# Small heater for electrical cabinets

**Who and why**
Panel builders fit control cabinets in unheated rooms and outdoors. Frost and condensation damage the electrics inside. They want a small electric heater that snaps onto the cabinet's rail, warms the air by natural convection and switches itself.

**Goals**
- At least 85 W of heat at 230 V in 20 °C air.
- Switches on before the air falls to 0 °C and off before it reaches 20 °C, with nothing to set.
- Stays safe unattended if its air is blocked or its switch sticks on.
- Outer walls no hotter than 90 °C in 20 °C air.
- Goes on and off the rail, and takes and frees its wires, by hand without a tool, with 60 N at most.
- A pull on the wires doesn't take it off the rail.

**Must fit**
- Top-hat rail EN 60715, 35 mm wide with lips 1 mm thick and 4 mm wide, in both the 7.5 and 15 mm depths.
- At most 205 mm high, 65 mm wide and 160 mm deep overall.
- At most 850 g.
- Two wires from below: solid 0.5 to 2.5 mm², or stranded to 1.5 mm² with a ferrule. They hold as EN 60999 asks: 20 N for the thinnest, 50 N for the thickest.
- 230 V, 50 Hz, line and neutral only. There is no earth wire at the mounting place.
- The circuit has an 8 A slow fuse.

**Environment**
- Inside a cabinet at −45 to 70 °C, with occasional condensation.
- IP20: a 12 mm test finger reaches nothing live.

**Volume and cost**
- 30,000 a year.
- A middle-priced product. Cost matters, but safety and quick fitting sell it.

Processes and suppliers are open.

---

## What the brief comes down to

Four requirements pull against each other: 85 W or more, walls under 90 °C, no earth, and no one watching. I aim for 100 W, which draws 100 / 230 = 0.43 A.

The other loads are mechanical. The heater weighs about 750 g, so 7.4 N hangs on the rail. Each wire may be pulled with 50 N, and a hand gives no more than 60 N.

## A heat source that can't run away

| Choice | Option | Result |
|---|---|---|
| Source | Resistance wire | With air blocked it still makes 100 W. A 0.48 kg aluminium body then warms by 100 / (0.48 × 900) = 0.23 K/s, or 14 K a minute, until a separate cut-out acts |
| | **PTC stones** | Resistance climbs steeply near 190 °C, so blocked air lowers the power |
| Outside | Bare finned body | Needs 85 / (7.5 W/m²K × 70 K) = 0.16 m² even for the least power. At my fin proportions that is about 0.64 kg, a third more metal than inside a shell, with no temperature margin |
| | **Hot profile in a plastic shell** | The profile may run hotter and stay small |
| Wire clamp | Screw | Needs a tool |
| | **Spring with a push button** | Opens by hand |
| Rail spring | Moulded plastic tongue | Loaded for years in warm air, it creeps |
| | **Steel strip clip** | Keeps its preload |

Three bought stones, 24 × 15 × 2.5 mm and 33 W each, give 99 W. I add no cut-out, provided the test with blocked air bears that out.

## Getting 100 W out through the insulation

With no earth, the film between live metal and profile must count as reinforced insulation and still pass heat. Four turns of 0.05 mm heat-conducting polyimide make 0.2 mm. Half the heat leaves each face of the stones: 50 W × 0.0002 m / (0.45 W/mK × 0.00108 m²) = 21 K across the film. That is acceptable.

The sleeve is 113 mm long in a 110 mm profile, so it stands out 1.5 mm at each end. From the lowest live tag to its end is 8.5 mm, and 1.5 mm back outside makes 10 mm of creepage. Silicone plugs close both ends against damp.

The profile has two finned loops with the element's pocket between them. Its outline is about 1.1 m long, so 110 mm of length gives 0.12 m². At 7.5 W/m²K the rise is 100 / (0.12 × 7.5) = 111 K, or about 130 °C in 20 °C air. I allow for 155 °C.

The pocket is extruded 0.7 mm too thick and pressed shut on the element. Sprung fingers in the electrodes follow each stone, so a thin stone keeps its contact.

## Keeping 130 °C away from hands and polyamide

The fins end 21 mm from the centre plane. The shell's inside is 24.9 mm from it at mid height, where its draft makes it narrowest, which leaves 3.9 mm of air. Forty slots in the nose and a grille at each end let air through.

Outside its pocket, the profile touches only the two PPS-GF40 grilles. Their saddles hold its back wall 13.6 mm from their seats on the carrier, and forks hold its nose fin. The rail clip's ledge comes within 5 mm of the profile and its screw head within 2 mm, so the polyamide there must be tested hot. No screw enters the profile.

The thermostat hangs in a slotted cap below the heater, in the incoming air. A snap disc needs no supply of its own.

## Wires in by thumb

A tinned brass U stands in each pocket with a V spring inside it, so the clamping force closes in metal and not in plastic. The pusher's two prongs pass the bar's 4.4 mm neck and bend the spring back over a 2.5 mm stroke. Solid 2.5 mm² wire is 1.78 mm thick. I estimate a jaw of 1.9 mm with 50 N, since the pusher tilts in its play, and 2.25 mm with 60 N on the button's upper half.

## On and off the rail

Rigid hooks reach 1.8 mm behind both lips, in slots 1.6 mm wide. The recess is 35.3 mm, so a 35 mm rail has 0.3 mm of play and the lower hooks hold by 1.5 mm. A clip preloaded to an estimated 22 N, three times the weight, rests on the upper lip. To free the heater, press its back down by 1.5 mm and swing the foot out. The clip has 2.1 mm of travel. Reach plus travel is 3.9 mm, inside the 4 mm lip.

## Pieces, materials and processes at 30,000 a year

| Piece | Count | Material | Process and what it asks |
|---|---|---|---|
| Carrier | 1 | PA6-GF30 V0 | Injection moulded; windows behind hooks and catches let the steel through |
| Shell | 1 | PC V0 | Injection moulded; two cores, side slides for ribs and slots, 0.5° draft |
| Grille | 2 | PPS-GF40 | Injection moulded; one tool for both ends |
| Terminal cover | 1 | PA6-GF30 V0 | Injection moulded; slides for the barbs |
| Pusher | 2 | PA6 V0 | Injection moulded |
| Thermostat cap | 1 | PC V0 | Injection moulded; open at the back for the core |
| Stone frame | 1 | PPS-GF40 | Injection moulded; flat parting |
| Heater profile | 1 | Aluminium 6063-T6 | Extruded, sawn, tumbled, anodised black |
| Current bar | 2 | Brass C260 | Stamped and bent, tumbled, tinned |
| Clamp spring, rail clip | 2, 1 | Stainless spring steel 301 | Stamped and bent; inner radius four times the thickness |
| Electrode | 2 | Stainless spring steel 301 | Progressive die; burr toward the stones |
| Sleeve | 1 | Polyimide film | Wound on the stack |
| Pocket plug, lead plug | 1 each | Silicone | Compression moulded |

Bought: three stones, a half-inch disc thermostat held to 3 K, three 2.9 × 9.5 tapping screws, 0.5 mm² silicone wire, sleeving for the leads, and heat-conducting silicone paste for the pocket.

## Weld first, close later

1. Stack electrodes, frame and stones. Push two leads through the lead plug and weld them to the electrodes, set the plugs to the ends and wind the film on.
2. Slide the element into the profile and press the pocket.
3. Weld the leads to the bare bars and thermostat, before plastic surrounds them.
4. Add grilles, clamp springs and cap.
5. Screw the clip to the carrier, lower the core in, and drive two screws from behind.
6. Lay in the pushers, snap on the cover, then the shell.

## Check against the brief

| Target | Verdict |
|---|---|
| 85 W | To be tested; the stones are rated 3 × 33 = 99 W |
| On above 0 °C, off below 20 °C | To be tested; nominal 5 and 15 °C, and a 5 K tolerance would use up the whole band. So the thermostat is ordered to 3 K, which gives 2 to 8 °C and 12 to 18 °C and may cost more |
| Safe when blocked or stuck on | To be tested; the stones limit themselves near 190 °C, but the PC shell, 3.9 mm from the profile, softens near 145 °C. If it gets that hot with the air blocked, it needs a more heat-resistant plastic or the heater a cut-out |
| Walls at most 90 °C | To be tested; estimated under 80 °C. The top grille stands in the outgoing air and needs its own measurement |
| By hand, at most 60 N | To be tested; estimated 45 N at the rail and 50 N at the buttons, but 60 N for a thick ferrule, which leaves no margin. The pusher must be guided over a greater length, so that it tilts and rubs less and opens the jaw with less force |
| Wire pull doesn't unhook it | Missed for a slanting pull, forward and over about 45 N down; a straight pull down lies ahead of the rail and presses the foot in |
| Rail | Met: 35.3 mm recess; hooks stand 5 mm back, within the 7.5 mm depth |
| 205 × 65 × 160 mm | Met: 184 × 57 × 140 mm over ribs, badge and hooks |
| 850 g | Met: 750 g |
| Wire sizes | To be tested; a thick ferrule may need the button pressed on its upper half |
| Wire hold, 20 to 50 N | Missed by friction alone, which gives an estimated 11 to 18 N; the bite of the spring's tip is still to be proved on samples |
| No earth | To be tested at 3 kV; 0.2 mm film, 10 mm creepage at the element; elsewhere live metal keeps 5.5 mm through air and 6.3 mm along surfaces from the outside |
| 8 A slow fuse | To be tested; estimated inrush 6 A |
| −45 to 70 °C, condensation | To be tested |
| IP20 | Met: nose slots narrow to about 3.5 mm, grille slots are 3.4 mm, wire entries 4.3 mm |
| Cost | Not costed |

The weakest point is the wire hold. It rests on the spring's sheared tip biting the copper, so first samples must prove it before release. If they slip, a bought spring terminal that opens by hand and is approved for these wires must replace the clamps, perhaps in a larger foot, since a stiffer spring would take the buttons past 60 N. Its make, its room in the foot and its joint to the leads have then to be worked out. The 50 N buttons are stiff, which is the price of that grip. A pull both forward and more than about 45 N down is the release motion itself. So the rail grip must be changed before release: the heater must come off by lifting, with at most 60 N, so that a downward pull only seats it. Turning hooks and clip upside down isn't enough. The top would then swing out about the lower lip, and to clear hooks 5 mm deep on a 35 mm rail, the foot, 80 mm below that lip, would go back by 5 × 80 / 35 = 11 mm. The flat rail leaves it 7.5 mm. The height of the rail seat, the depth of the hooks and the force of the clip have to be worked out together. Neither change is in the model yet, nor is the pushers' longer guide: it still has the rail grip that releases by pressing down and the stamped wire clamps. The heater has no fuse of its own and isn't made to be repaired.

design.py (build123d, millimetres) builds the pieces and their assembly, and ends with product, the parts list, where each made piece names the folder of its shop programs. Its other words: bodies: what moves as one, the first standing still; joins: how the copies of a body hold; joints: a tree, each at 0 in the pose drawn; after: joints that move first; flexible: thin and springy; stops: copies that meet at the end of a range; followers: pushed along until they touch; order: each copy with the way it comes from, and how far; show: about six seconds of the product at work; stands: false if it is held, hung or bolted down; mounted: what a wall, door or bench holds; set: formed after fitting; in_place: wound, tied or threaded where it sits; limbs: a latch, tab or flap that bends as part of its piece; yearly: how many are made in a year; spec: the ratings, loads, sizes and flows of such a product; aside: pushed off its place meanwhile; harnesses: wires and cables with their ends, holds and runs, cut to length.

FILE: design.py
from math import cos, radians, sin, tan

from build123d import *


# x runs from the rail's face to the nose, z up from the underside of the cap
TOP, BOTTOM, FOOT_Z, TAB_Z = 184, 49, 23, 27.6
MID = (TOP + BOTTOM) / 2
SIDE, NOSE_X, NOSE_R = 27.5, 106, 28.5
PLATE, WALL, WEB, PLAY, DRAFT = 2.4, 1.7, 1.4, 0.2, 0.5
FOOT_X, KNEE_Z, TOE_X = 21.5, 35.5, 18.5  # the foot's front slants back below its knee
FOOT_R = 4

# Shell
INSIDE = SIDE - 2
RIBS, RIB_X, RIB_PITCH, RIB_R, RIB_LONG = 17, 6.5, 5.6, 2, 129
VENTS, VENT_PITCH, VENT_HIGH, VENT_FROM, VENT_TO = 20, 6.5, 3.9, 8, 93  # from and to: degrees off the spine
BADGE_W, BADGE_H, BADGE_PROUD = 19, 13, 0.5
BEAD_X, BEAD_Y, BEAD_LONG = 6, 23.9, 114  # snap bead inside each rear edge
TENON_X, TENON_Y, TENON_W, TENON_LEAD = 0.2, 26.2, 10, 1  # midway between the catches; keeps the side from bowing off them when hot

# Grille: the pair carries the profile, so that it touches nothing but PPS
GRILLE_T, SLOT_X, SLOT_W, SLOT_PITCH, LOOPS = 4, 7.5, 3.4, 5.2, 4
CROSS, CROSS_X, CROSS_PITCH = 6, 24, 15.5
LUG_Y, TONGUE_Y, LUG_W, LUG_T = 15, 21, 6, 2.4  # lugs and tongues
FORK_L, FORK_W, FORK_DEEP, GRIP, GRIP_X = 2.2, 7, 4, 3, CROSS_X + CROSS_PITCH
SADDLE_X, SADDLE_BOSS, SADDLE_END, SADDLE_W, SADDLE_HOLE = 4.4, 13.5, 26, 7, 4.6  # its screw lies so far under the inner face
SADDLE_PILOT = 2.5  # wider than in the polyamide, since filled PPS is brittle

# Carrier: its back and inside
RAIL_Z, RECESS, LIP_SLOT, HOOK_REACH = 121, 35.3, 1.6, 1.8  # top-hat rail EN 60715 TH 35-7.5 or TH 35-15; reach and clip travel together stay within its 4 wide lip
HOOK_Y, HOOK_W, HOOK_T, HOOK_OUT, HOOK_FLARE, LOW_RAMP = 13, 10, 3.4, 5, 10, 35  # the upper slots flare, so that the heater swings on
RAIL_TOP, RAIL_LOW = RAIL_Z + RECESS / 2, RAIL_Z - RECESS / 2
SCREW_Z = (BOTTOM + GRILLE_T + SADDLE_HOLE, TOP - GRILLE_T - SADDLE_HOLE)
SCREW_SEAT, WELL_D, SCREW_HOLE, PILOT_D = 2.5, 6.4, 3.4, 2.3
FLANGE_Y, FLANGE_X, CATCH_X, CATCH_Z, CATCH_W, BARB = 23.7, 9, 5.9, (MID - 46, MID + 46), 14, 0.7
SEAM_X, ARM_Z, ARM_W, ARM_T, ARM_LEDGE = 17, 38, 11, 1.5, 1.5

# Rail clip: it rests on the upper lip and holds the lower hooks up behind theirs; 45 N down on the heater's back frees them
CLIP_T, CLIP_R, CLIP_W, CLIP_X, CLIP_TIP, CLIP_TAIL = 0.6, 2.4, 15, 13, -3.5, 4
CLIP_FREE, CLIP_TRAVEL = 6.5, 2.1  # bent 6.5 degrees further than its window's sill lets it stand: three times the heater's weight
HOOK_ROOF, LEDGE_Z = RAIL_TOP + CLIP_TRAVEL + CLIP_T, RAIL_TOP + 11.5
CLIP_SCREW_Z = LEDGE_Z + 3.3

# Wire clamps, for 0.5 to 2.5 mm2 solid or to 1.5 mm2 with a ferrule. Live metal keeps 5.5 through air and 6.3 along surfaces from the outside
POLE_Y, POLE_PITCH, POLE_WALL = -10.4, 11.4, 2.2
POLES = (POLE_Y - POLE_PITCH / 2, POLE_Y + POLE_PITCH / 2)  # N, L
SILL_Z, RECESS_TOP, TOOTH_Z, MULLION_Z = 24, 40, 35, 26
FLOOR_Z = SILL_Z + WALL
PUSHER_W, PUSHER_TOP, PUSHER_X, CROWN_Z, CROWN_R, STROKE = 7.4, 38, 22, 32, 12, 2.5  # the stroke opens the jaw 2.25
RUNNER_H, SHELF_X, APRON_T, APRON_TOP = 2.4, 8.2, 0.8, 40  # the pusher's runners slide between floor and shelf
SHELF_Z = FLOOR_Z + RUNNER_H + WEB
BAR_T, BAR_W, BAR_X, BAR_TOP, BAR_NECK, NECK_Z, NECK_R = 0.8, 8.8, 12.8, 46.9, 4.4, 40.3, 0.4
FLARE_Z, FLARE_L, FLARE = 36.6, 4.6, 30  # the bar's end leads the wire in, and leaves room for its insulation or collar
ENTRY_X, ENTRY_D = BAR_X - 1, 4.3  # in line with a clamped 1.5 mm2 ferrule, whose collar passes
SPRING_T, SPRING_R, SPRING_LEAN, SPRING_FREE = 0.5, 2, 28, 2.5  # bent 2.5 degrees wider than it sits: 15 to 26 N on the wire
SPRING_BOW, KINK_Z = 8, 37  # its back leg stands off the bar between loop and tail, and so bends over its whole length
LOOP_X, LOOP_Z = PLATE + BAR_T + SPRING_T + SPRING_R, SHELF_Z + SPRING_T + SPRING_R
PRONG_TOP, PRONG_R, PRONG_Y = NECK_Z - 0.3, 0.5, BAR_NECK / 2 + 0.3
KEEPER_Z, WELD_Z = 41.3, 44.2
LEAD_D, SHEATH_D, LEAD_SQUEEZE, LEAD_Y = 1.9, 2.5, 0.3, 3 * SLOT_PITCH  # a sheath is the second insulation past the profile
LEAD_X = BAR_X + BAR_T + LEAD_D / 2

# Thermostat cap
CAP, CAP_X, CAP_Y, CAP_WALL = 22, 12.5, 12.2, 1.5
CAP_PITCH, CAP_SLOT, FRONT_SLOTS, SIDE_SLOTS = 3, 1.4, 14, (12, 10, 9.5, 9.5, 10, 12)
NECK, THROAT, DISC_Z = 16.4, 13.4, 4
STAT_BRIM, STAT_D, STAT_H, STAT_RIB, STAT_TOP = 17, 15, 11, 12.5, 20  # half-inch disc type
STAT_TABS, STAT_TAB_W, STAT_TAB_T = 12, 4.8, 0.8

# Heater profile and element
HEATER_LONG, HEATER_BACK, LOOP_R, LOOP_WALL, KEY_L, KEY_T = 110, 18, 13, 3.3, 10, 3.1
FIN_T, FIN_TIP, FIN_PITCH, FINS_BEHIND, FINS_BEFORE = 2.2, 21, 8.6, 6, 4  # counted from the pocket's middle
NOSE_FINS, NOSE_FIN_ANGLE, INNER_FINS, INNER_FIN_L = 5, 30, (-4, -3, 3, 4), 8
HEATER_X = HEATER_BACK + FIN_T / 2 + FINS_BEHIND * FIN_PITCH
STONES, STONE_L, STONE_W, STONE_T, STONE_PITCH = 3, 24, 15, 2.5, 26.3
STONE_Z = [(i - (STONES - 1) / 2) * STONE_PITCH for i in range(STONES)]
FOIL_T, FILM, FRAME_T, FRAME_L, PEG_Z, PEG_D = 0.3, 0.2, 2.3, 88, 41, 2
TAG_W, TAG_L, ELECTRODE_R = 4, 4, 0.8
TAG_X = (STONE_W - TAG_W) / 2
FINGER, FINGER_CUT, FINGER_RISE, FINGER_R = 6, 0.8, 2.5, 2.4  # one on each face of each stone: 0.25 of travel, 9 N
BORE_W, BORE_T, SLEEVE_LONG = 23, STONE_T + 2 * FOIL_T, HEATER_LONG + 3
POCKET_OPEN = 0.7  # extruded so much thicker than the element and pressed flat on it; its ends, upset, bulge in against the sleeve
PLUG_L, PLUG_SQUEEZE = 8, 0.5

UP = (Align.CENTER, Align.CENTER, Align.MIN)


def span(u0, u1, v0, v1, mode=Mode.ADD):
    """A rectangle between bounds, in the open sketch."""
    with Locations(((u0 + u1) / 2, (v0 + v1) / 2)):
        Rectangle(abs(u1 - u0), abs(v1 - v0), mode=mode)


def step(point, length, angle):
    return point[0] + length * cos(radians(angle)), point[1] + length * sin(radians(angle))


def foot_outline(top):
    with BuildSketch() as outline:
        span(-SIDE, SIDE, FOOT_Z, top)
        fillet(outline.vertices().group_by(Axis.Y)[0], FOOT_R)
    return outline.sketch


def before_foot(inset=0):
    """The room in front of the foot and under the shell."""
    with BuildPart() as room:
        with BuildSketch(Plane.XZ) as side:
            Polygon((TOE_X - inset, FOOT_Z), (TOE_X - inset, 0), (2 * NOSE_X, 0), (2 * NOSE_X, BOTTOM), (FOOT_X - inset, BOTTOM), (FOOT_X - inset, KNEE_Z), align=None)
            fillet(side.vertices().filter_by(lambda v: v.Y == KNEE_Z), 10)
        extrude(amount=2 * SIDE, both=True)
    return room.part


def shell_room():
    """The shell's inside, drafted from mid height both ways."""
    with BuildPart() as room:
        for end in (TOP, FOOT_Z):
            with BuildSketch(Plane.XY.offset(end)):
                with Locations((NOSE_X / 2 - INSIDE / 2, 0)):
                    SlotCenterToCenter(NOSE_X + INSIDE, 2 * (INSIDE + (abs(end - MID) - TOP + MID) * tan(radians(DRAFT))))
            extrude(amount=MID - end, taper=DRAFT)
    return room.part


def make_shell():
    with BuildPart() as rib:
        with BuildSketch(Plane.XZ):
            SlotOverall(RIB_LONG, 2 * RIB_R, rotation=90)
            split(bisect_by=Plane.YZ)
        revolve(axis=Axis.Z)
    with BuildPart() as vent:  # flares outward, so that the bars are rounded and draw
        half = VENT_HIGH / 2
        with BuildSketch(Plane.XZ) as section:
            Polygon((NOSE_R - 4.5, 0), (NOSE_R + 0.2, 0), (NOSE_R + 0.2, half + 0.5), (NOSE_R - 0.6, half), (NOSE_R - 4.5, half - 0.3), align=None)
        flank = Plane.XZ * section.sketch_local.face()
        revolve([flank, flank.rotate(Axis.X, 180)], Axis.Z, VENT_TO - VENT_FROM)
        revolve(flank, Axis.X, 180)
        add(Solid.revolve(flank, -180, Axis.X).rotate(Axis.Z, VENT_TO - VENT_FROM))
    with BuildPart() as badge:
        with BuildSketch(Plane.YZ):
            Ellipse(BADGE_W / 2, BADGE_H / 2)
        extrude(amount=2 * NOSE_R)
        Cylinder(NOSE_R + BADGE_PROUD, 2 * BADGE_H, mode=Mode.INTERSECT)
    with BuildPart() as shell:
        with BuildSketch(Plane.XY.offset(TAB_Z)) as plan:
            span(PLATE, NOSE_X, -SIDE, SIDE)
            with Locations(Location((NOSE_X, 0), 180)):
                Ellipse(NOSE_R + 0.1, NOSE_R)
            fillet(plan.vertices().group_by(Axis.X)[1], 15)
        extrude(amount=TOP - TAB_Z)
        add(before_foot(), mode=Mode.SUBTRACT)
        fillet(shell.edges().filter_by(Axis.Y).filter_by_position(Axis.X, TOE_X, FOOT_X).filter_by(lambda e: round(e.center().Z, 1) in (TAB_Z, BOTTOM)), 1.5)
        fillet(shell.edges().filter_by(lambda e: not e.bounding_box().size.X < 0.1 and round(e.center().Z, 1) in (TOP, BOTTOM)), 0.8)
        with Locations(*[(RIB_X + i * RIB_PITCH, s * (NOSE_R - RIB_R), MID) for i in range(RIBS) for s in (-1, 1)]):
            add(rib.part)
        with Locations(*[Location((NOSE_X, 0, MID + (i - (VENTS - 1) / 2) * VENT_PITCH), a) for i in range(VENTS) for a in (VENT_FROM, -VENT_TO)]):
            add(vent.part, mode=Mode.SUBTRACT)
        with Locations((NOSE_X, 0, MID)):
            add(badge.part)
        add(shell_room(), mode=Mode.SUBTRACT)
        with BuildSketch(Plane.XY.offset(MID)):  # the tenons' tips enter while the catches spread the sides, and draw them in
            Polygon((BEAD_X - 1, BEAD_Y), (BEAD_X - 1, TENON_Y), (TENON_X + 1.5, TENON_Y), (TENON_X, TENON_Y - TENON_LEAD), (TENON_X, BEAD_Y), align=None)
            mirror(about=Plane.XZ)
        extrude(amount=TENON_W / 2, both=True, taper=DRAFT)
        with BuildSketch(Plane.XY.offset(MID)):
            Polygon((PLATE, INSIDE + 1), (PLATE, INSIDE - 0.4), (PLATE + 1.6, BEAD_Y), (BEAD_X, BEAD_Y), (BEAD_X, INSIDE + 1), align=None)
            mirror(about=Plane.XZ)
        extrude(amount=BEAD_LONG / 2, both=True, taper=DRAFT)
    return shell.part


def saddle_pilot():
    return Plane.YZ.offset(SADDLE_X) * Pos(0, -SADDLE_HOLE) * Cylinder(SADDLE_PILOT / 2, SADDLE_BOSS - SADDLE_X + 1, align=UP, mode=Mode.PRIVATE)


def make_grille():
    """Its inner face lies on z = 0."""
    rim, gap = INSIDE - PLAY, TOP - GRILLE_T - MID - HEATER_LONG / 2
    with BuildPart() as grille:
        with BuildSketch():
            span(PLATE, NOSE_X, -rim, rim)
            with Locations((NOSE_X, 0)):
                Circle(rim)
        extrude(amount=GRILLE_T, taper=1)
        with BuildSketch(Plane.XY.offset(GRILLE_T)):
            SlotCenterPoint(((SLOT_X + NOSE_X) / 2, 0), (NOSE_X, 0), SLOT_W)
            for r in [SLOT_PITCH * (i + 1) for i in range(LOOPS)]:
                with BuildLine(mode=Mode.PRIVATE) as path:
                    Line((SLOT_X, -r), (NOSE_X, -r))
                    ThreePointArc((NOSE_X, -r), (NOSE_X + r, 0), (NOSE_X, r))
                    Line((NOSE_X, r), (SLOT_X, r))
                SlotArc(path.wire(), SLOT_W)
            for y in (-LEAD_Y, LEAD_Y):  # two slots run out at the back, so that the welded leads are laid in
                span(0, SLOT_X, y - SLOT_W / 2, y + SLOT_W / 2)
        extrude(amount=-GRILLE_T, taper=1, mode=Mode.SUBTRACT)
        with BuildSketch():  # cross ribs, a little under the bars
            with Locations(*[(CROSS_X + i * CROSS_PITCH, 0) for i in range(CROSS)]):
                Rectangle(WALL, 2 * rim - 2)
            span(NOSE_X + SLOT_PITCH / 2, NOSE_X + rim - 1, -WALL / 2, WALL / 2)
        extrude(amount=GRILLE_T - 0.8, taper=1)
        with BuildSketch():  # lugs for the shell's end vents, tongues for the carrier
            with Locations((NOSE_X, 0)):
                Circle(INSIDE + 1.3)
                Circle(rim - 2, mode=Mode.SUBTRACT)
            with Locations((NOSE_X + rim, -LUG_Y), (NOSE_X + rim, LUG_Y)):
                Rectangle(2 * rim, LUG_W, mode=Mode.INTERSECT)
            with Locations((PLATE + PLAY, -TONGUE_Y), (PLATE + PLAY, TONGUE_Y)):
                Rectangle(2 * PLATE, LUG_W)
        extrude(amount=-LUG_T, taper=1)
        with BuildSketch():  # fork on the profile's nose fin
            with Locations((NOSE_X + (LOOPS - 0.5) * SLOT_PITCH, 0)):
                Rectangle(FORK_L, FORK_W)
        extrude(amount=-gap - FORK_DEEP, taper=1)
        with BuildSketch():  # saddle: a boss for the screw, and two cheeks astride the profile's key and back wall
            span(SADDLE_X - 0.2, SADDLE_BOSS, -SADDLE_W / 2, SADDLE_W / 2)
        extrude(amount=PLAY - gap, taper=DRAFT)
        with BuildSketch():
            for s in (-1, 1):
                span(SADDLE_BOSS - 1, SADDLE_END, s * SLOT_W / 2, s * SADDLE_W / 2)
        extrude(amount=-gap - FORK_DEEP, taper=DRAFT)
        with BuildSketch(Plane.XY.offset(PLAY - gap)):
            span(HEATER_BACK - PLAY, HEATER_BACK + LOOP_WALL + PLAY, -SADDLE_W, SADDLE_W)
        extrude(amount=-gap, taper=-1, mode=Mode.SUBTRACT)
        with BuildSketch(Plane.YZ.offset(SADDLE_X)):
            span(-SADDLE_W, SADDLE_W, -gap, 0)
        extrude(amount=-1, mode=Mode.SUBTRACT)
        add(saddle_pilot(), mode=Mode.SUBTRACT)
        with BuildSketch():  # grips that keep the leads off the profile
            with Locations(*[(GRIP_X, y + s * (SHEATH_D - LEAD_SQUEEZE + WALL) / 2) for y in (-LEAD_Y, LEAD_Y) for s in (-1, 1)]):
                Rectangle(GRIP, WALL)
        extrude(amount=-GRIP, taper=DRAFT)
        with BuildSketch(Plane.XY.offset(PLAY - gap)):
            span(NOSE_X, NOSE_X + rim, -FIN_T / 2 - PLAY, FIN_T / 2 + PLAY)
        extrude(amount=-gap, taper=-1, mode=Mode.SUBTRACT)
    return grille.part


def hook_windows():
    """The slots behind the hooks' teeth, and the clip's window between the upper ones."""
    with BuildPart() as windows:
        with BuildSketch(Plane.YZ.offset(PLATE)):
            span(-HOOK_Y, HOOK_Y, RAIL_TOP - PLATE * tan(radians(3)), HOOK_ROOF + PLAY)
            for s in (-1, 1):
                sides = s * (HOOK_Y - HOOK_W / 2 - 0.3), s * (HOOK_Y + HOOK_W / 2 + 0.3)
                span(*sides, RAIL_TOP - HOOK_REACH - 2 * PLAY, HOOK_ROOF + PLAY)
                span(*sides, RAIL_LOW - PLAY, RAIL_LOW + HOOK_REACH + 2 * PLAY)
        extrude(amount=-PLATE - LIP_SLOT - 0.6, taper=3)
        with BuildSketch(Plane.XZ):
            mouth = step((-LIP_SLOT, RAIL_TOP), 2 * HOOK_REACH, 270 - HOOK_FLARE)
            Polygon((-LIP_SLOT, BOTTOM), (-LIP_SLOT, RAIL_Z), mouth, (-LIP_SLOT, RAIL_TOP), (-LIP_SLOT, TOP), (-HOOK_OUT, TOP), (-HOOK_OUT, BOTTOM), align=None)
        extrude(amount=SIDE, both=True, mode=Mode.SUBTRACT)
    return windows.part


def catch_windows():
    with BuildPart() as windows:
        with BuildSketch(Plane.YZ):
            with Locations(*[(s * (FLANGE_Y + 0.8), z) for s in (-1, 1) for z in CATCH_Z]):
                Rectangle(2.4, CATCH_W + 1)
        extrude(amount=CATCH_X, taper=3)
    return windows.part


def screw_wells():
    with BuildPart() as wells:
        with Locations(*[Plane.YZ * Pos(0, z) for z in SCREW_Z]):
            Cone(WELL_D / 2, WELL_D / 2 - 0.1, SCREW_SEAT, align=UP)
            Cylinder(SCREW_HOLE / 2, SADDLE_X, align=UP)
    return wells.part


def wire_entries():
    with BuildPart() as entries:
        with Locations(*[(ENTRY_X, y, FOOT_Z) for y in POLES]):
            Cone(ENTRY_D / 2 + 0.7, ENTRY_D / 2, 2, align=UP)
            Cylinder(ENTRY_D / 2, FLOOR_Z + 0.5 - FOOT_Z, align=UP)
    return entries.part


def prong_tip():
    """Where the pusher's prongs end, on the spring's leg."""
    lean = radians(SPRING_LEAN)
    return LOOP_X + (SPRING_R + SPRING_T + PRONG_R + (PRONG_TOP - PRONG_R - LOOP_Z) * sin(lean)) / cos(lean) - PRONG_R


def make_carrier():
    face, roof = Plane.YZ.offset(PLATE), BOTTOM - PLAY
    left, right = POLE_Y - POLE_PITCH, POLE_Y + POLE_PITCH
    with BuildPart() as carrier:
        with BuildSketch(Plane.YZ) as plate:
            add(foot_outline(TOP))
            fillet(plate.vertices().group_by(Axis.Y)[-1], 1)
        extrude(amount=PLATE)
        with BuildSketch(face):  # the foot's trough, parted for the clamps and the cap's neck
            add(foot_outline(TAB_Z))
            with Locations((0, BOTTOM)):
                RectangleRounded(2 * (SIDE - WALL), 2 * (BOTTOM - FOOT_Z - WALL), FOOT_R - WALL, mode=Mode.SUBTRACT)
            span(left, right, FOOT_Z, TAB_Z, Mode.SUBTRACT)
            span(CAP_Y - NECK / 2 - 0.1, CAP_Y + NECK / 2 + 0.1, FOOT_Z, TAB_Z, Mode.SUBTRACT)
            for y, z in ((left, FOOT_Z), (POLE_Y, SILL_Z), (right, FOOT_Z)):  # walls, floor and roof of the clamp pockets
                span(y - POLE_WALL / 2, y + POLE_WALL / 2, z, roof)
            span(left, right, SILL_Z, FLOOR_Z)
            span(PLAY - INSIDE, INSIDE - PLAY, roof - WALL, roof)
        extrude(amount=SEAM_X - PLATE, taper=DRAFT)
        add(wire_entries(), mode=Mode.SUBTRACT)
        with BuildSketch(face):  # shelves that carry bars and springs, and hold the pushers' runners down
            span(left, right, SHELF_Z - WEB, SHELF_Z)
            for y in POLES:
                span(y - WEB / 2, y + WEB / 2, FLOOR_Z - 1, SHELF_Z - 1)
        extrude(amount=SHELF_X - PLATE, taper=DRAFT)
        with BuildSketch(Plane.YZ.offset(SEAM_X)):  # open notches for the leads and the link
            with Locations((-LEAD_Y, roof - WALL / 2), (LEAD_Y, roof - WALL / 2)):
                Rectangle(SHEATH_D + 2 * PLAY, 2 * WALL)
            with Locations((right, WELD_Z)):
                Rectangle(2 * POLE_WALL, LEAD_D + 2 * PLAY)
        extrude(amount=LEAD_X - SHEATH_D / 2 - PLAY - SEAM_X, taper=1, mode=Mode.SUBTRACT)
        with BuildSketch(face):  # lugs that shut the upper grille's two open slots
            with Locations(*[(y, TOP - GRILLE_T / 2) for y in (-LEAD_Y, LEAD_Y)]):
                Rectangle(SLOT_W - 2 * PLAY, GRILLE_T)
        extrude(amount=SLOT_X - SLOT_W / 2 - PLATE, taper=1)
        with BuildSketch(Plane.YZ.offset(CAP_X - CAP / 2 + 0.1)):  # tongue that shuts the cap's back
            half = CAP / 2 - CAP_WALL - PLAY
            span(CAP_Y - half, CAP_Y + half, CAP_WALL + PLAY, FOOT_Z - CAP_WALL - PLAY)
            span(CAP_Y - THROAT / 2 + PLAY, CAP_Y + THROAT / 2 - PLAY, CAP / 2, FOOT_Z + 2)
        extrude(amount=2.2)
        with BuildSketch(face):  # flanges, and ribs between the catches and behind the hooks
            for s in (-1, 1):
                span(s * (FLANGE_Y - WEB), s * FLANGE_Y, MID - BEAD_LONG / 2, MID + BEAD_LONG / 2)
        extrude(amount=FLANGE_X - PLATE, taper=DRAFT)
        with BuildSketch(face):
            with Locations(*[(0, z) for z in (*CATCH_Z, RAIL_LOW - HOOK_T / 2, RAIL_Z, HOOK_ROOF + HOOK_T / 2)]):
                Rectangle(2 * FLANGE_Y - WEB, WEB)
        extrude(amount=FLANGE_X - PLATE - 0.5, taper=DRAFT)
        with Locations(*[face * Pos(0, z) for z in SCREW_Z]):
            Cone(SADDLE_HOLE - PLAY, SADDLE_HOLE - 2 * PLAY, SADDLE_X - PLATE, align=UP)
        add(screw_wells(), mode=Mode.SUBTRACT)
        with BuildSketch(face):  # ledge on which the clip bends
            with Locations((0, LEDGE_Z)):
                Rectangle(2 * FLANGE_Y - WEB, WEB)
        extrude(amount=CLIP_X - PLATE, taper=DRAFT)
        with Locations(face * Pos(0, CLIP_SCREW_Z)):
            Cone(3.3, 3.1, CLIP_X - PLATE, align=UP)
            Cone(PILOT_D / 2 - 0.05, PILOT_D / 2 + 0.05, CLIP_X - PLATE, align=UP, mode=Mode.SUBTRACT)
        for z in CATCH_Z:  # catches for the shell's beads
            tip = BEAD_Y + abs(z - MID) * tan(radians(DRAFT)) + BARB
            with BuildSketch(Plane.XY.offset(z)):
                Polygon((CATCH_X, FLANGE_Y - 0.5), (FLANGE_X, FLANGE_Y - 0.5), (FLANGE_X, FLANGE_Y - 0.2), (CATCH_X + 0.6, tip), (CATCH_X, tip), align=None)
                mirror(about=Plane.XZ)
            extrude(amount=CATCH_W / 2, both=True)
        add(catch_windows(), mode=Mode.SUBTRACT)
        with BuildSketch(Plane.YZ):  # rigid hooks behind both lips of the rail
            for y in (-HOOK_Y, HOOK_Y):
                span(y - HOOK_W / 2, y + HOOK_W / 2, RAIL_TOP - HOOK_REACH, HOOK_ROOF + HOOK_T)
                span(y - HOOK_W / 2, y + HOOK_W / 2, RAIL_LOW - HOOK_T, RAIL_LOW + HOOK_REACH)
        extrude(amount=-HOOK_OUT, taper=1)
        add(hook_windows(), mode=Mode.SUBTRACT)
        with BuildSketch(Plane.XZ):  # ramps that lead the lower hooks under their lip
            crest = (-LIP_SLOT - 0.7, RAIL_LOW + HOOK_REACH)
            Polygon(crest, (crest[0], RAIL_Z), step(crest, HOOK_OUT, 180 + LOW_RAMP), align=None)
        extrude(amount=SIDE, both=True, mode=Mode.SUBTRACT)
        with BuildSketch(Plane.YZ):  # windows for the grilles' tongues, the cover's arms and the shell's tenons
            with Locations((0, MID)), GridLocations(2 * TONGUE_Y, TOP - BOTTOM - 2 * GRILLE_T - LUG_T, 2, 2):
                Rectangle(LUG_W + 2 * PLAY, LUG_T + PLAY)
            with Locations(*[(s * (INSIDE - PLAY - 1.2), ARM_Z) for s in (-1, 1)]):
                Rectangle(2.4, ARM_W + 2 * PLAY)
            with Locations(*[(s * (TENON_Y + BEAD_Y) / 2, MID) for s in (-1, 1)]):
                Rectangle(TENON_Y - BEAD_Y + 0.3, TENON_W + 2 * PLAY)
        extrude(amount=PLATE, mode=Mode.SUBTRACT)
        with BuildSketch(Plane.YZ):
            with Locations(*[(s * (INSIDE - PLAY), ARM_Z) for s in (-1, 1)]):
                Rectangle(2 * (BARB + PLAY), ARM_W + 2 * PLAY)
        extrude(amount=ARM_LEDGE, mode=Mode.SUBTRACT)
    return carrier.part


def cover_hollow():
    edge = INSIDE - PLAY - WALL
    with BuildPart() as hollow:
        with BuildSketch(Plane.YZ.offset(SEAM_X)):
            span(-edge, edge, TAB_Z, BOTTOM - PLAY - WALL)
            span(-edge, POLE_Y + POLE_PITCH + POLE_WALL / 2, TAB_Z, KEEPER_Z + WALL / 2 + PLAY, Mode.SUBTRACT)
        extrude(amount=FOOT_X - SEAM_X, taper=1)
        add(before_foot(WALL), mode=Mode.SUBTRACT)
    return hollow.part


def make_terminal_cover():
    seam, edge, half = Plane.YZ.offset(SEAM_X), INSIDE - PLAY, POLE_PITCH - POLE_WALL / 2
    with BuildPart() as cover:
        with BuildSketch(seam):
            add(foot_outline(BOTTOM - PLAY))
        extrude(amount=FOOT_X - SEAM_X + 1, taper=1)
        with BuildSketch(Plane.YZ.offset(FOOT_X)):  # room for the shell's tabs and the wires
            for s in (-1, 1):
                span(s * (edge - 0.08), s * 2 * edge, TAB_Z - PLAY, MID)
            span(POLE_Y - half, POLE_Y + half, 0, MULLION_Z)
        extrude(amount=SEAM_X - FOOT_X, taper=1, mode=Mode.SUBTRACT)
        add(before_foot(), mode=Mode.SUBTRACT)
        add(cover_hollow(), mode=Mode.SUBTRACT)
        with BuildSketch(Plane.YZ.offset(FOOT_X)):  # recess round the pushers, with a tooth between them
            with Locations(*[(y, FOOT_Z) for y in POLES]):
                RectangleRounded(POLE_PITCH - POLE_WALL + 2 * PLAY, 2 * (RECESS_TOP - FOOT_Z), 2.5)
            span(*POLES, FOOT_Z - 1, TOOTH_Z)
        extrude(amount=TOE_X - FOOT_X, taper=1, mode=Mode.SUBTRACT)
        with BuildSketch(seam):
            with Locations(*[(y, FOOT_Z) for y in POLES]):
                RectangleRounded(PUSHER_W + 2 * PLAY, 2 * (PUSHER_TOP + PLAY - FOOT_Z), 2.7)
        extrude(amount=WALL, mode=Mode.SUBTRACT)
        with BuildSketch(seam):  # ribs that keep the bars in their pockets
            with Locations(*[(y, KEEPER_Z) for y in POLES]):
                Rectangle(PUSHER_W, WALL)
        extrude(amount=BAR_X + BAR_T + 0.1 - SEAM_X, taper=1)
        with BuildSketch(seam):  # barbed arms
            with Locations(*[(s * (edge - ARM_T / 2), ARM_Z) for s in (-1, 1)]):
                Rectangle(ARM_T, ARM_W)
        extrude(amount=0.1 - SEAM_X, taper=DRAFT)
        with BuildSketch(Plane.XY.offset(ARM_Z)):
            Polygon((0.1, edge - 0.5), (ARM_LEDGE - PLAY, edge - 0.5), (ARM_LEDGE - PLAY, edge + BARB), (1, edge + BARB), (0.1, edge - PLAY), align=None)
            mirror(about=Plane.XZ)
        extrude(amount=ARM_W / 2 - 0.5, both=True)
    return cover.part


def pusher_hollow():
    """Room for the bar's flared end."""
    with BuildPart() as hollow:
        with BuildSketch(Plane.YZ.offset(SEAM_X)):
            with Locations((0, FLARE_Z - 3.3)):
                RectangleRounded(2 * PRONG_Y, 6, 0.5)
        extrude(amount=1.9, taper=1)
    return hollow.part


def make_pusher():
    seam = Plane.YZ.offset(SEAM_X)
    with BuildPart() as pusher:
        with BuildSketch(seam):
            with Locations((0, (FLOOR_Z + PUSHER_TOP) / 2)):
                RectangleRounded(PUSHER_W, PUSHER_TOP - FLOOR_Z, 2.5)
        extrude(amount=PUSHER_X - SEAM_X + 1, taper=1)
        with Locations(Plane.XZ * Pos(PUSHER_X - CROWN_R, CROWN_Z)):
            Cylinder(CROWN_R, 2 * PUSHER_W, mode=Mode.INTERSECT)
        fillet(pusher.faces().sort_by(Axis.X)[-1].edges(), 1.2)
        add(pusher_hollow(), mode=Mode.SUBTRACT)
        with BuildSketch(seam):  # prongs that wall the wire's way and pass the bar's neck, on long runners that end the stroke
            for s in (-1, 1):
                span(s * PRONG_Y, s * BAR_W / 2, FLOOR_Z, NECK_Z)
        extrude(amount=PLATE + STROKE - SEAM_X, taper=DRAFT)
        with BuildSketch(Plane.XZ) as side:
            nose, heel = (prong_tip(), PRONG_TOP), (prong_tip(), FLOOR_Z + RUNNER_H)
            Polygon(heel, nose, step(nose, SEAM_X, DRAFT), (SEAM_X, BAR_TOP), (0, BAR_TOP), step(heel, heel[0], 180 + DRAFT), align=None)
            fillet(side.vertices().filter_by_position(Axis.X, LOOP_X, BAR_X), PRONG_R)
        extrude(amount=BAR_W, both=True, mode=Mode.SUBTRACT)
        with BuildSketch(seam):  # apron that laps the window's edge from behind
            span(-BAR_W / 2, BAR_W / 2, FLARE_Z + 0.5, APRON_TOP)
        extrude(amount=-APRON_T, taper=DRAFT)
    return pusher.part


def cap_room():
    with BuildPart() as room:
        with BuildSketch(Plane.YZ.offset(-CAP / 2)):
            span(CAP_WALL - CAP / 2, CAP / 2 - CAP_WALL, CAP_WALL, FOOT_Z - CAP_WALL)
        extrude(amount=CAP - CAP_WALL, taper=DRAFT)
        with BuildSketch(Plane.YZ.offset(-CAP / 2)):
            span(-THROAT / 2, THROAT / 2, CAP / 2, FOOT_Z + 4)
        extrude(amount=CAP / 2 + STAT_TAB_W / 2 + 2 * PLAY, taper=DRAFT)
    return room.part


def make_thermostat_cap():
    """Built about the thermostat's axis. The thermostat slides in from behind."""
    front, inner = Plane.YZ.offset(CAP / 2 - CAP_WALL), CAP / 2 - CAP_WALL
    places = [(i - 2.5) * CAP_PITCH for i in range(len(SIDE_SLOTS))]
    with BuildPart() as cap:
        with BuildSketch(Plane.YZ.offset(-CAP / 2)):
            span(-CAP / 2, CAP / 2, 0, FOOT_Z)
        extrude(amount=CAP, taper=DRAFT)
        fillet(cap.edges().filter_by(Axis.Z) + cap.faces().sort_by(Axis.X)[-1].edges().filter_by(Axis.Y), 0.9)
        with BuildSketch(Plane.YZ.offset(PLATE + 0.1 - CAP_X)):  # neck, grooved for the foot's floor; it walls the live tabs off from the cover's seam
            span(-NECK / 2 - 1.3, NECK / 2 + 1.3, FOOT_Z - 1, FOOT_Z + WALL + 1.6)
        extrude(amount=SEAM_X - PLAY - PLATE - 0.1, taper=DRAFT)
        with BuildSketch(Plane.YZ):
            for s in (-1, 1):
                span(s * NECK / 2, s * CAP, FOOT_Z - PLAY, FOOT_Z + WALL + 0.05)
        extrude(amount=CAP, both=True, mode=Mode.SUBTRACT)
        add(cap_room(), mode=Mode.SUBTRACT)
        with BuildSketch(front):  # rails under, beside and over the thermostat
            for s in (-1, 1):
                span(s * (CAP_PITCH - 0.7), s * (CAP_PITCH + 0.7), 1, DISC_Z)
                span(s * (STAT_D / 2 + PLAY), s * (inner + 0.5), max(SIDE_SLOTS) + 0.7, max(SIDE_SLOTS) + 2.2)
            span(-0.7, 0.7, DISC_Z + STAT_RIB + PLAY, FOOT_Z - 1)
        extrude(amount=-STAT_D, taper=DRAFT)
        with BuildSketch(front):  # stop before it
            span(-0.6, 0.6, DISC_Z + STAT_H - 3, DISC_Z + STAT_RIB + 1)
        extrude(amount=STAT_D / 2 + PLAY - inner)
        with BuildSketch(Plane.YZ.offset(CAP / 2)):
            with Locations(*[(y, 0) for y in places]):
                SlotOverall(2 * FRONT_SLOTS, CAP_SLOT, rotation=90)
        extrude(amount=-CAP_WALL - 0.4, mode=Mode.SUBTRACT)
        for s in (-1, 1):
            with BuildSketch(Plane.XZ.offset(s * CAP / 2)):
                for x, high in zip(places, SIDE_SLOTS):
                    with Locations((x, 0)):
                        SlotOverall(2 * high, CAP_SLOT, rotation=90)
            extrude(amount=-s * (CAP_WALL + 0.4), mode=Mode.SUBTRACT)
    return cap.part


def bent_strip(corners, thick, radius, width):
    """A strip along a middle line in x and z."""
    with BuildPart() as strip:
        with BuildSketch(Plane.XZ):
            with BuildLine():
                FilletPolyline(corners, radius=radius + thick / 2)
            trace(line_width=thick)
        extrude(amount=width / 2, both=True)
    return strip.part


def bar_line():
    back, front, top = PLATE + BAR_T / 2, BAR_X + BAR_T / 2, BAR_TOP - BAR_T / 2
    return [(back, SHELF_Z), (back, top), (front, top), (front, FLARE_Z), step((front, FLARE_Z), FLARE_L, FLARE - 90)]


def spring_line():
    lean, radius = radians(SPRING_LEAN), SPRING_R + SPRING_T / 2
    half = (SPRING_LEAN - SPRING_BOW) / 2
    apex = step((LOOP_X, LOOP_Z), radius / sin(radians(half)), 270 - SPRING_BOW - half)
    kink = step(apex, (KINK_Z - apex[1]) / cos(radians(SPRING_BOW)), 90 - SPRING_BOW)
    leg = (BAR_X - SPRING_T / 2 * cos(lean) - apex[0]) / sin(lean)
    return [(LOOP_X - radius, BAR_TOP - 2 * BAR_T), kink, apex, step(apex, leg, 90 - SPRING_LEAN)]


def clip_line():
    root, arm = CLIP_X + CLIP_T / 2, RAIL_TOP + CLIP_T / 2
    return [(root, CLIP_SCREW_Z + CLIP_TAIL), (root, arm), (CLIP_TIP, arm)]


def make_current_bar():
    # A U that carries the spring's force in metal alone. It fills the pocket where the wire is pinched; below, a neck passes the prongs
    with BuildPart() as bar:
        add(bent_strip(bar_line(), BAR_T, BAR_T, BAR_W))
        with BuildSketch(Plane.YZ.offset(LOOP_X)):
            for s in (-1, 1):
                with Locations((s * (BAR_NECK + BAR_W) / 2, SHELF_Z)):
                    RectangleRounded(BAR_W, 2 * (NECK_Z - SHELF_Z), NECK_R)
        extrude(amount=SEAM_X, mode=Mode.SUBTRACT)
    return bar.part


def make_clamp_spring():
    # A V, preloaded inside the bar; its sheared tip bites the wire, and a pull wedges it tighter
    return bent_strip(spring_line(), SPRING_T, SPRING_R, BAR_W)


def make_rail_clip():
    with BuildPart() as clip:
        add(bent_strip(clip_line(), CLIP_T, CLIP_R, CLIP_W))
        with Locations(Plane.YZ.offset(CLIP_X) * Pos(0, CLIP_SCREW_Z)):
            Cylinder(SCREW_HOLE / 2, 2, mode=Mode.SUBTRACT)
    return clip.part


def profile_section(opened=0):
    """Two finned loops, with the element's pocket between them at the origin."""
    back, nose, neck = HEATER_BACK - HEATER_X, NOSE_X - HEATER_X, 2 * FIN_PITCH - FIN_T / 2 + LOOP_WALL
    void = LOOP_R - LOOP_WALL
    with BuildSketch() as section:
        span(back, LOOP_WALL - neck, -LOOP_R, LOOP_R)
        span(neck - LOOP_WALL, nose, -LOOP_R, LOOP_R)
        Rectangle(2 * neck, BORE_T + opened + 2 * (FILM + LOOP_WALL))
        with Locations(*[(i * FIN_PITCH, 0) for i in range(-FINS_BEHIND, FINS_BEFORE + 1)]):
            SlotOverall(2 * FIN_TIP, FIN_T, rotation=90)
        with Locations((nose, 0)):
            Circle(LOOP_R)
            with PolarLocations((FIN_TIP + void) / 2, NOSE_FINS, -(NOSE_FINS // 2) * NOSE_FIN_ANGLE, NOSE_FINS * NOSE_FIN_ANGLE):
                SlotOverall(FIN_TIP - void, FIN_T)
            Circle(void, mode=Mode.SUBTRACT)
        span(neck, nose, -void, void, Mode.SUBTRACT)
        span(back + LOOP_WALL, -neck, -void, void, Mode.SUBTRACT)
        with GridLocations(2 * neck, 0, 2, 1):  # thins the pocket's ends, which give when it is pressed
            SlotOverall(10, 4, mode=Mode.SUBTRACT)
        span(back, back + KEY_L, -KEY_T / 2, KEY_T / 2)  # key for the grilles' saddles
        with Locations(*[(i * FIN_PITCH, s * (void - 2.5)) for i in INNER_FINS for s in (-1, 1)]):
            SlotOverall(INNER_FIN_L, FIN_T, rotation=90)
        for grow in (0.6, -1.2, 0.6):  # rounds roots and corners
            offset(amount=grow)
        SlotOverall(BORE_W + 0.8 * opened + 2 * FILM, BORE_T + opened + 2 * FILM, mode=Mode.SUBTRACT)
    return section.sketch


def make_heater_profile(opened=0):
    with BuildPart() as profile:
        extrude(profile_section(opened), amount=HEATER_LONG / 2, both=True)
    return profile.part


def make_ptc_stone():
    with BuildPart() as stone:
        Box(STONE_W, STONE_T, STONE_L)
    return stone.part


def make_stone_frame():
    # Thinner than the stones, so that the electrodes press on them alone
    with BuildPart() as frame:
        with BuildSketch(Plane.XZ):
            RectangleRounded(BORE_W - 1.2, FRAME_L, 1)
            Rectangle(3, SLEEVE_LONG - 2 * PLUG_L)  # parts the leads, and stands between the plugs
            with GridLocations(0, STONE_PITCH, 1, STONES):
                Rectangle(STONE_W + 0.4, STONE_L + 0.4, mode=Mode.SUBTRACT)
        extrude(amount=FRAME_T / 2, both=True)
        with BuildSketch(Plane.XZ):  # pegs for the electrodes
            with GridLocations(0, 2 * PEG_Z, 1, 2):
                Circle(PEG_D / 2)
        extrude(amount=BORE_T / 2 - 0.05, both=True)
    return frame.part


def electrode_corners():
    x, z = STONE_W / 2, FRAME_L / 2
    return [(x, z), (-x, z), (-x, -z), (x - TAG_W, -z), (x - TAG_W, -z - TAG_L), (x, -z - TAG_L)]


def finger_cut(z):
    """The U that frees a finger; its root lies toward -x."""
    a, b = FINGER / 2, FINGER / 2 + FINGER_CUT
    return [(x, z + v) for x, v in ((-b, a), (a, a), (a, -a), (-b, -a), (-b, -b), (b, -b), (b, b), (-b, b))]


def make_electrode():
    # Spring strip. Its fingers are drawn unloaded, into the stones, which press them flush; so a thin stone keeps its contact
    # Heat-conducting silicone paste fills what gap the pressed pocket leaves, and isn't drawn
    y = -(STONE_T + FOIL_T) / 2
    root = (-FINGER / 2, y)
    with BuildPart() as electrode:
        with BuildSketch(Plane.XZ.offset(STONE_T / 2)) as blank:
            Polygon(*electrode_corners(), align=None)
            fillet(blank.vertices(), ELECTRODE_R)
            with GridLocations(0, 2 * PEG_Z, 1, 2):
                Circle(PEG_D / 2 + PLAY, mode=Mode.SUBTRACT)
            with GridLocations(0, STONE_PITCH, 1, STONES):
                RectangleRounded(FINGER + 2 * FINGER_CUT, FINGER + 2 * FINGER_CUT, FOIL_T, mode=Mode.SUBTRACT)
        extrude(amount=FOIL_T)
        finger = bent_strip([(-FINGER, y), root, step(root, FINGER, FINGER_RISE)], FOIL_T, FINGER_R, FINGER)
        with Locations(*[Location((0, 0, z), (-90, 0, 0)) for z in STONE_Z]):
            add(finger)
    return electrode.part


def make_insulating_sleeve():
    # Four turns of 0.05 film, wound on the stack and its plugs: the reinforced insulation of class II. It stands out of the pocket
    with BuildPart() as sleeve:
        with BuildSketch():
            SlotOverall(BORE_W + 2 * FILM, BORE_T + 2 * FILM)
            SlotOverall(BORE_W, BORE_T, mode=Mode.SUBTRACT)
        extrude(amount=SLEEVE_LONG / 2, both=True)
    return sleeve.part


def make_pocket_plug():
    # Shuts the sleeve's end against damp; pressing the pocket squeezes it
    with BuildPart() as plug:
        with BuildSketch():
            SlotOverall(BORE_W + PLUG_SQUEEZE, BORE_T + PLUG_SQUEEZE)
        extrude(amount=PLUG_L)
        chamfer(plug.edges().group_by(Axis.Z)[0] + plug.edges().group_by(Axis.Z)[-1], PLUG_SQUEEZE)
    return plug.part


def make_lead_plug():
    # The leads are pushed through it before they are welded
    with BuildPart() as plug:
        add(make_pocket_plug())
        with GridLocations(2 * TAG_X, 0, 2, 1):
            Cylinder((LEAD_D - LEAD_SQUEEZE) / 2, 3 * PLUG_L, mode=Mode.SUBTRACT)
    return plug.part


def make_thermostat():
    """Its sensing face lies on z = 0."""
    with BuildPart() as stat:
        Cylinder(STAT_BRIM / 2, 1.5, align=UP)
        Cylinder(STAT_D / 2, STAT_H, align=UP)
        Box(STAT_D - 2, 1.6, STAT_RIB, align=UP)
        with GridLocations(0, STAT_TABS, 1, 2):
            Box(STAT_TAB_W, STAT_TAB_T, STAT_TOP, align=UP)
    return stat.part


def make_screw():
    with BuildPart() as screw:
        with BuildSketch(Plane.XZ):
            Polygon((0, -9.5), (0.3, -9.5), (1.45, -7.2), (1.45, 0), (2.75, 0), (2.75, 1.4), (1.8, 2.4), (0, 2.4), align=None)
        revolve(axis=Axis.Z)
        with Locations((0, 0, 2.4)):
            Box(3, 0.7, 2.6, mode=Mode.SUBTRACT)
            Box(0.7, 3, 2.6, mode=Mode.SUBTRACT)
    return screw.part


if __name__ == "__main__":
    grille, pusher, bar, spring = make_grille(), make_pusher(), make_current_bar(), make_clamp_spring()
    stone, electrode, screw = make_ptc_stone(), make_electrode(), make_screw()
    heater = Location((HEATER_X, 0, MID))
    assembly = Compound(children=[
        Location() * make_carrier(),  # Carrier-1
        Location() * make_shell(),  # Shell-1
        Location((0, 0, TOP - GRILLE_T)) * grille,  # Grille-1
        Location((0, 0, BOTTOM + GRILLE_T), (180, 0, 0)) * grille,  # Grille-2
        Location() * make_terminal_cover(),  # Terminal cover-1
        *[Location((0, y, 0)) * pusher for y in POLES],  # Pusher
        *[Location((0, y, 0)) * bar for y in POLES],  # Current bar
        *[Location((0, y, 0)) * spring for y in POLES],  # Clamp spring
        Location((CAP_X, CAP_Y, 0)) * make_thermostat_cap(),  # Thermostat cap-1
        Location((CAP_X, CAP_Y, DISC_Z)) * make_thermostat(),  # Thermostat-1
        Location() * make_rail_clip(),  # Rail clip-1
        heater * make_heater_profile(),  # Heater profile-1
        heater * make_insulating_sleeve(),  # Insulating sleeve-1
        heater * make_stone_frame(),  # Stone frame-1
        *[heater * Location((0, 0, z)) * stone for z in STONE_Z],  # PTC stone
        *[heater * Location((0, 0, 0), a) * electrode for a in (0, 180)],  # Electrode
        heater * Location((0, 0, SLEEVE_LONG / 2 - PLUG_L)) * make_pocket_plug(),  # Pocket plug-1
        heater * Location((0, 0, -SLEEVE_LONG / 2)) * make_lead_plug(),  # Lead plug-1
        Location((CLIP_X + CLIP_T, 0, CLIP_SCREW_Z), (0, 90, 0)) * screw,  # Screw-1
        *[Location((SCREW_SEAT, 0, z), (0, -90, 0)) * screw for z in SCREW_Z],  # Screw
    ])

FRONT, BACK, ABOVE, BELOW, LEFT, RIGHT = [1, 0, 0], [-1, 0, 0], [0, 0, 1], [0, 0, -1], [0, -1, 0], [0, 1, 0]
TAG_Z, LEAD_Z = MID - FRAME_L / 2 - TAG_L / 2, BOTTOM + GRILLE_T + GRIP / 2
STAT_WELD_Y, STAT_WELD_Z = (STAT_TABS - STAT_TAB_T - LEAD_D) / 2, DISC_Z + STAT_TOP - 2  # lapped on the tabs' inner faces


def element_lead(name, net, colour, electrode, side, end, lengths):
    """From an electrode's tag through the plug, along the lower grille and down into the foot."""
    x, y = HEATER_X - side * TAG_X, side * LEAD_Y
    return {"name": name, "after": "Electrode-2",
            "ends": {"tag": {"on": electrode, "by": "weld", "at": [x, side * (STONE_T - LEAD_D) / 2, TAG_Z], "out": BELOW}, "foot": {**end, "by": "weld", "out": ABOVE, "after": "Thermostat-1"}},
            "holds": {"plug": {"at": [x, 0, MID - SLEEVE_LONG / 2 - 0.5], "along": BELOW}, "grip": {"by": "Grille-2", "at": [GRIP_X, y, LEAD_Z], "along": BACK, "after": "Grille-2"}},
            "runs": [["tag", 10, "plug"],
                     {"via": ["plug", lengths[0], [x - 7, y / 4, LEAD_Z], "grip", lengths[1], [LEAD_X + 6, y, LEAD_Z], [LEAD_X, y, BOTTOM], "foot"], "cover": "sleeve"}],
            "wires": [[net, "tag.1", "foot.1", f"0.5 mm2 silicone {colour}", 0.5]]}


product = {
    "name": "Touch-safe enclosure PTC heater with thermostat, double insulated (class II), for DIN rail",
    "yearly": 30000,
    "pieces": {
        "Carrier": {"folder": "carrier", "material": "PA6-GF30 V0", "finish": "black plastic"},
        "Shell": {"folder": "shell", "material": "PC V0", "finish": "#e4e5e0 plastic"},
        "Grille": {"folder": "grille", "material": "PPS-GF40", "finish": "black plastic"},
        "Terminal cover": {"folder": "terminal_cover", "material": "PA6-GF30 V0", "finish": "black plastic"},
        "Pusher": {"folder": "pusher", "material": "PA6 V0", "finish": "#34373a plastic"},
        "Current bar": {"folder": "current_bar", "material": "brass C260", "finish": "tin"},
        "Clamp spring": {"folder": "clamp_spring", "material": "stainless spring steel 301", "finish": "stainless steel"},
        "Thermostat cap": {"folder": "thermostat_cap", "material": "PC V0", "finish": "#b81e18 plastic"},
        "Thermostat": {"bought": "bimetal disc thermostat, 15 C, opens when hot, closes again at 5 C, both within 3 K, 250 V 10 A, upright 4.8 tabs, without bracket", "material": "phenolic", "finish": "black plastic", "grams": 4.6},
        "Rail clip": {"folder": "rail_clip", "material": "stainless spring steel 301", "finish": "stainless steel", "flexible": True},
        "Heater profile": {"folder": "heater_profile", "material": "aluminium 6063-T6", "finish": "black anodised", "set": True},
        "Insulating sleeve": {"folder": "insulating_sleeve", "material": "insulation winding", "finish": "#b8741a plastic"},  # heat-conducting polyimide film, 0.45 W/m K
        "Stone frame": {"folder": "stone_frame", "material": "PPS-GF40", "finish": "#8a7350 plastic"},
        "PTC stone": {"bought": "PTC heating stone 24 x 15 x 2.5, silvered, 230 V 33 W, self-limiting at 190 C", "material": "ceramic", "finish": "silver", "grams": 5.2},
        "Electrode": {"folder": "electrode", "material": "stainless spring steel 301", "finish": "stainless steel", "flexible": True},
        "Pocket plug": {"folder": "pocket_plug", "material": "silicone", "finish": "black rubber"},
        "Lead plug": {"folder": "lead_plug", "material": "silicone", "finish": "black rubber"},
        "Screw": {"bought": "TAPPING 2.9x9.5"},
    },
    "stands": False,
    "mounted": ["Carrier-1"],
    "bodies": {"heater": ["Carrier-1"], "pusher N": ["Pusher-1"], "pusher L": ["Pusher-2"]},
    "joins": [
        ["Shell-1", "Carrier-1", "snap"],
        ["Terminal cover-1", "Carrier-1", "snap"],
        ["Insulating sleeve-1", "Heater profile-1", "crimp"],  # pressed after the plugs are in; it clamps electrodes and stones through the sleeve too
        ["Pocket plug-1", "Insulating sleeve-1", "press"],
        ["Lead plug-1", "Insulating sleeve-1", "press"],
    ],
    "joints": [{"name": f"press {pole}", "type": "slide", "on": "heater", "moves": f"pusher {pole}", "at": [PUSHER_X, y, CROWN_Z], "axis": BACK, "range": [0, STROKE]}
               for pole, y in zip("NL", POLES)],
    "stops": [{"joint": f"press {pole}", "at": at, "between": [f"Pusher-{n}", other]}
              for n, pole in enumerate("NL", 1) for at, other in ((0, "Terminal cover-1"), (STROKE, "Carrier-1"))],
    "limbs": [
        *[{"name": f"jaw {pole}", "of": f"Clamp spring-{n}", "box": [[LOOP_X, -BAR_W, SHELF_Z - 1], [SEAM_X, BAR_W, BAR_TOP]], "at": [LOOP_X, y, LOOP_Z], "axis": LEFT, "range": [0, 15]}
          for n, (pole, y) in enumerate(zip("NL", POLES), 1)],
        {"name": "rail spring", "of": "Rail clip-1", "box": [[-HOOK_OUT, -CLIP_W, RAIL_Z], [SEAM_X, CLIP_W, LEDGE_Z - WEB]], "at": [CLIP_X + CLIP_T / 2, 0, LEDGE_Z - WEB], "axis": RIGHT, "range": [0, 8]},
    ],
    "followers": [{"joint": f"jaw {pole}", "between": [f"jaw {pole}", f"Pusher-{n}"], "toward": -1} for n, pole in enumerate("NL", 1)],
    "order": [
        {"group": "element", "steps": [
            {"put": ["Electrode-1"]},
            {"put": ["Stone frame-1"], "from": RIGHT, "travel": 10},
            {"put": [f"PTC stone-{n + 1}" for n in range(STONES)], "from": RIGHT, "travel": 10},
            {"put": ["Electrode-2"], "from": RIGHT, "travel": 10},
            {"put": ["Lead plug-1"], "from": BELOW, "travel": 15},
            {"put": ["Pocket plug-1"], "from": ABOVE, "travel": 15},
            {"put": ["Insulating sleeve-1"], "in_place": "wound"},
        ]},
        {"group": "core", "steps": [  # built in a nest; the bare bars and thermostat are welded to their leads before any plastic is round them
            {"put": ["Heater profile-1"]},
            {"put": ["@element"], "from": BELOW, "travel": 120},
            {"put": ["Current bar-1", "Current bar-2"], "from": BELOW, "travel": 20},
            {"put": ["Thermostat-1"], "from": BELOW, "travel": 20},
            {"put": ["Grille-1"], "from": ABOVE, "travel": 10},
            {"put": ["Grille-2"], "path": [[0, 0, -7], [135, 0, 0]], "aside": {f"Current bar-{n}": [0, 0, -7] for n in (1, 2)}},  # the bars hang on their leads
            {"put": ["Clamp spring-1"], "from": LEFT, "travel": 12},
            {"put": ["Clamp spring-2"], "from": RIGHT, "travel": 12},
            {"put": ["Thermostat cap-1"], "from": FRONT, "travel": 25},
        ]},
        {"put": ["Carrier-1"]},
        {"put": ["Rail clip-1"], "from": FRONT, "travel": 25},
        {"put": ["Screw-1"], "from": FRONT, "travel": 20},
        {"put": ["@core"], "from": FRONT, "travel": 25},
        {"put": ["Screw-2", "Screw-3"], "from": BACK, "travel": 20},
        {"put": ["Pusher-1", "Pusher-2"], "from": FRONT, "travel": 15},
        {"put": ["Terminal cover-1"], "from": FRONT, "travel": 140},
        {"put": ["Shell-1"], "from": FRONT, "travel": 140},
    ],
    "harnesses": [
        element_lead("Neutral lead", "N", "blue", "Electrode-1", -1, {"on": "Current bar-1", "at": [LEAD_X, -LEAD_Y, WELD_Z]}, (44, 33)),
        element_lead("Switched lead", "L1", "brown", "Electrode-2", 1, {"on": "Thermostat-1", "at": [CAP_X, CAP_Y + STAT_WELD_Y, STAT_WELD_Z]}, (34, 56)),
        {"name": "Line link", "after": "Thermostat-1",
         "ends": {"bar": {"on": "Current bar-2", "by": "weld", "at": [LEAD_X, POLES[1], WELD_Z], "out": RIGHT},
                  "stat": {"on": "Thermostat-1", "by": "weld", "at": [CAP_X, CAP_Y - STAT_WELD_Y, STAT_WELD_Z], "out": ABOVE}},
         "runs": [["bar", 30, [LEAD_X, 2, WELD_Z], "stat"]],
         "wires": [["L", "bar.1", "stat.1", "0.5 mm2 silicone brown", 0.5]]},
    ],
    "show": [
        {"move": {"rail spring": 8}, "seconds": 0.7}, {"move": {"rail spring": 0}, "seconds": 0.3},
        {"move": {"press N": STROKE}, "seconds": 1.3}, {"move": {"press N": 0}, "seconds": 1.2},
        {"move": {"press L": STROKE}, "seconds": 1.3}, {"move": {"press L": 0}, "seconds": 1.2},
    ],
    "spec": {  # fused outside, 8 A slow; the stones limit their own heat even if the thermostat sticks
        "size": [140, 57, 184], "grams": 750, "volts": 230, "amps": 0.43, "hz": 50, "watts": 100, "ip": 20, "celsius": [-45, 70],
        "hot": {f"PTC stone-{n + 1}": 190 for n in range(STONES)},
        "mates": [["Carrier-1", "DIN foot", [0, 0, RAIL_Z], FRONT]],
    },
}
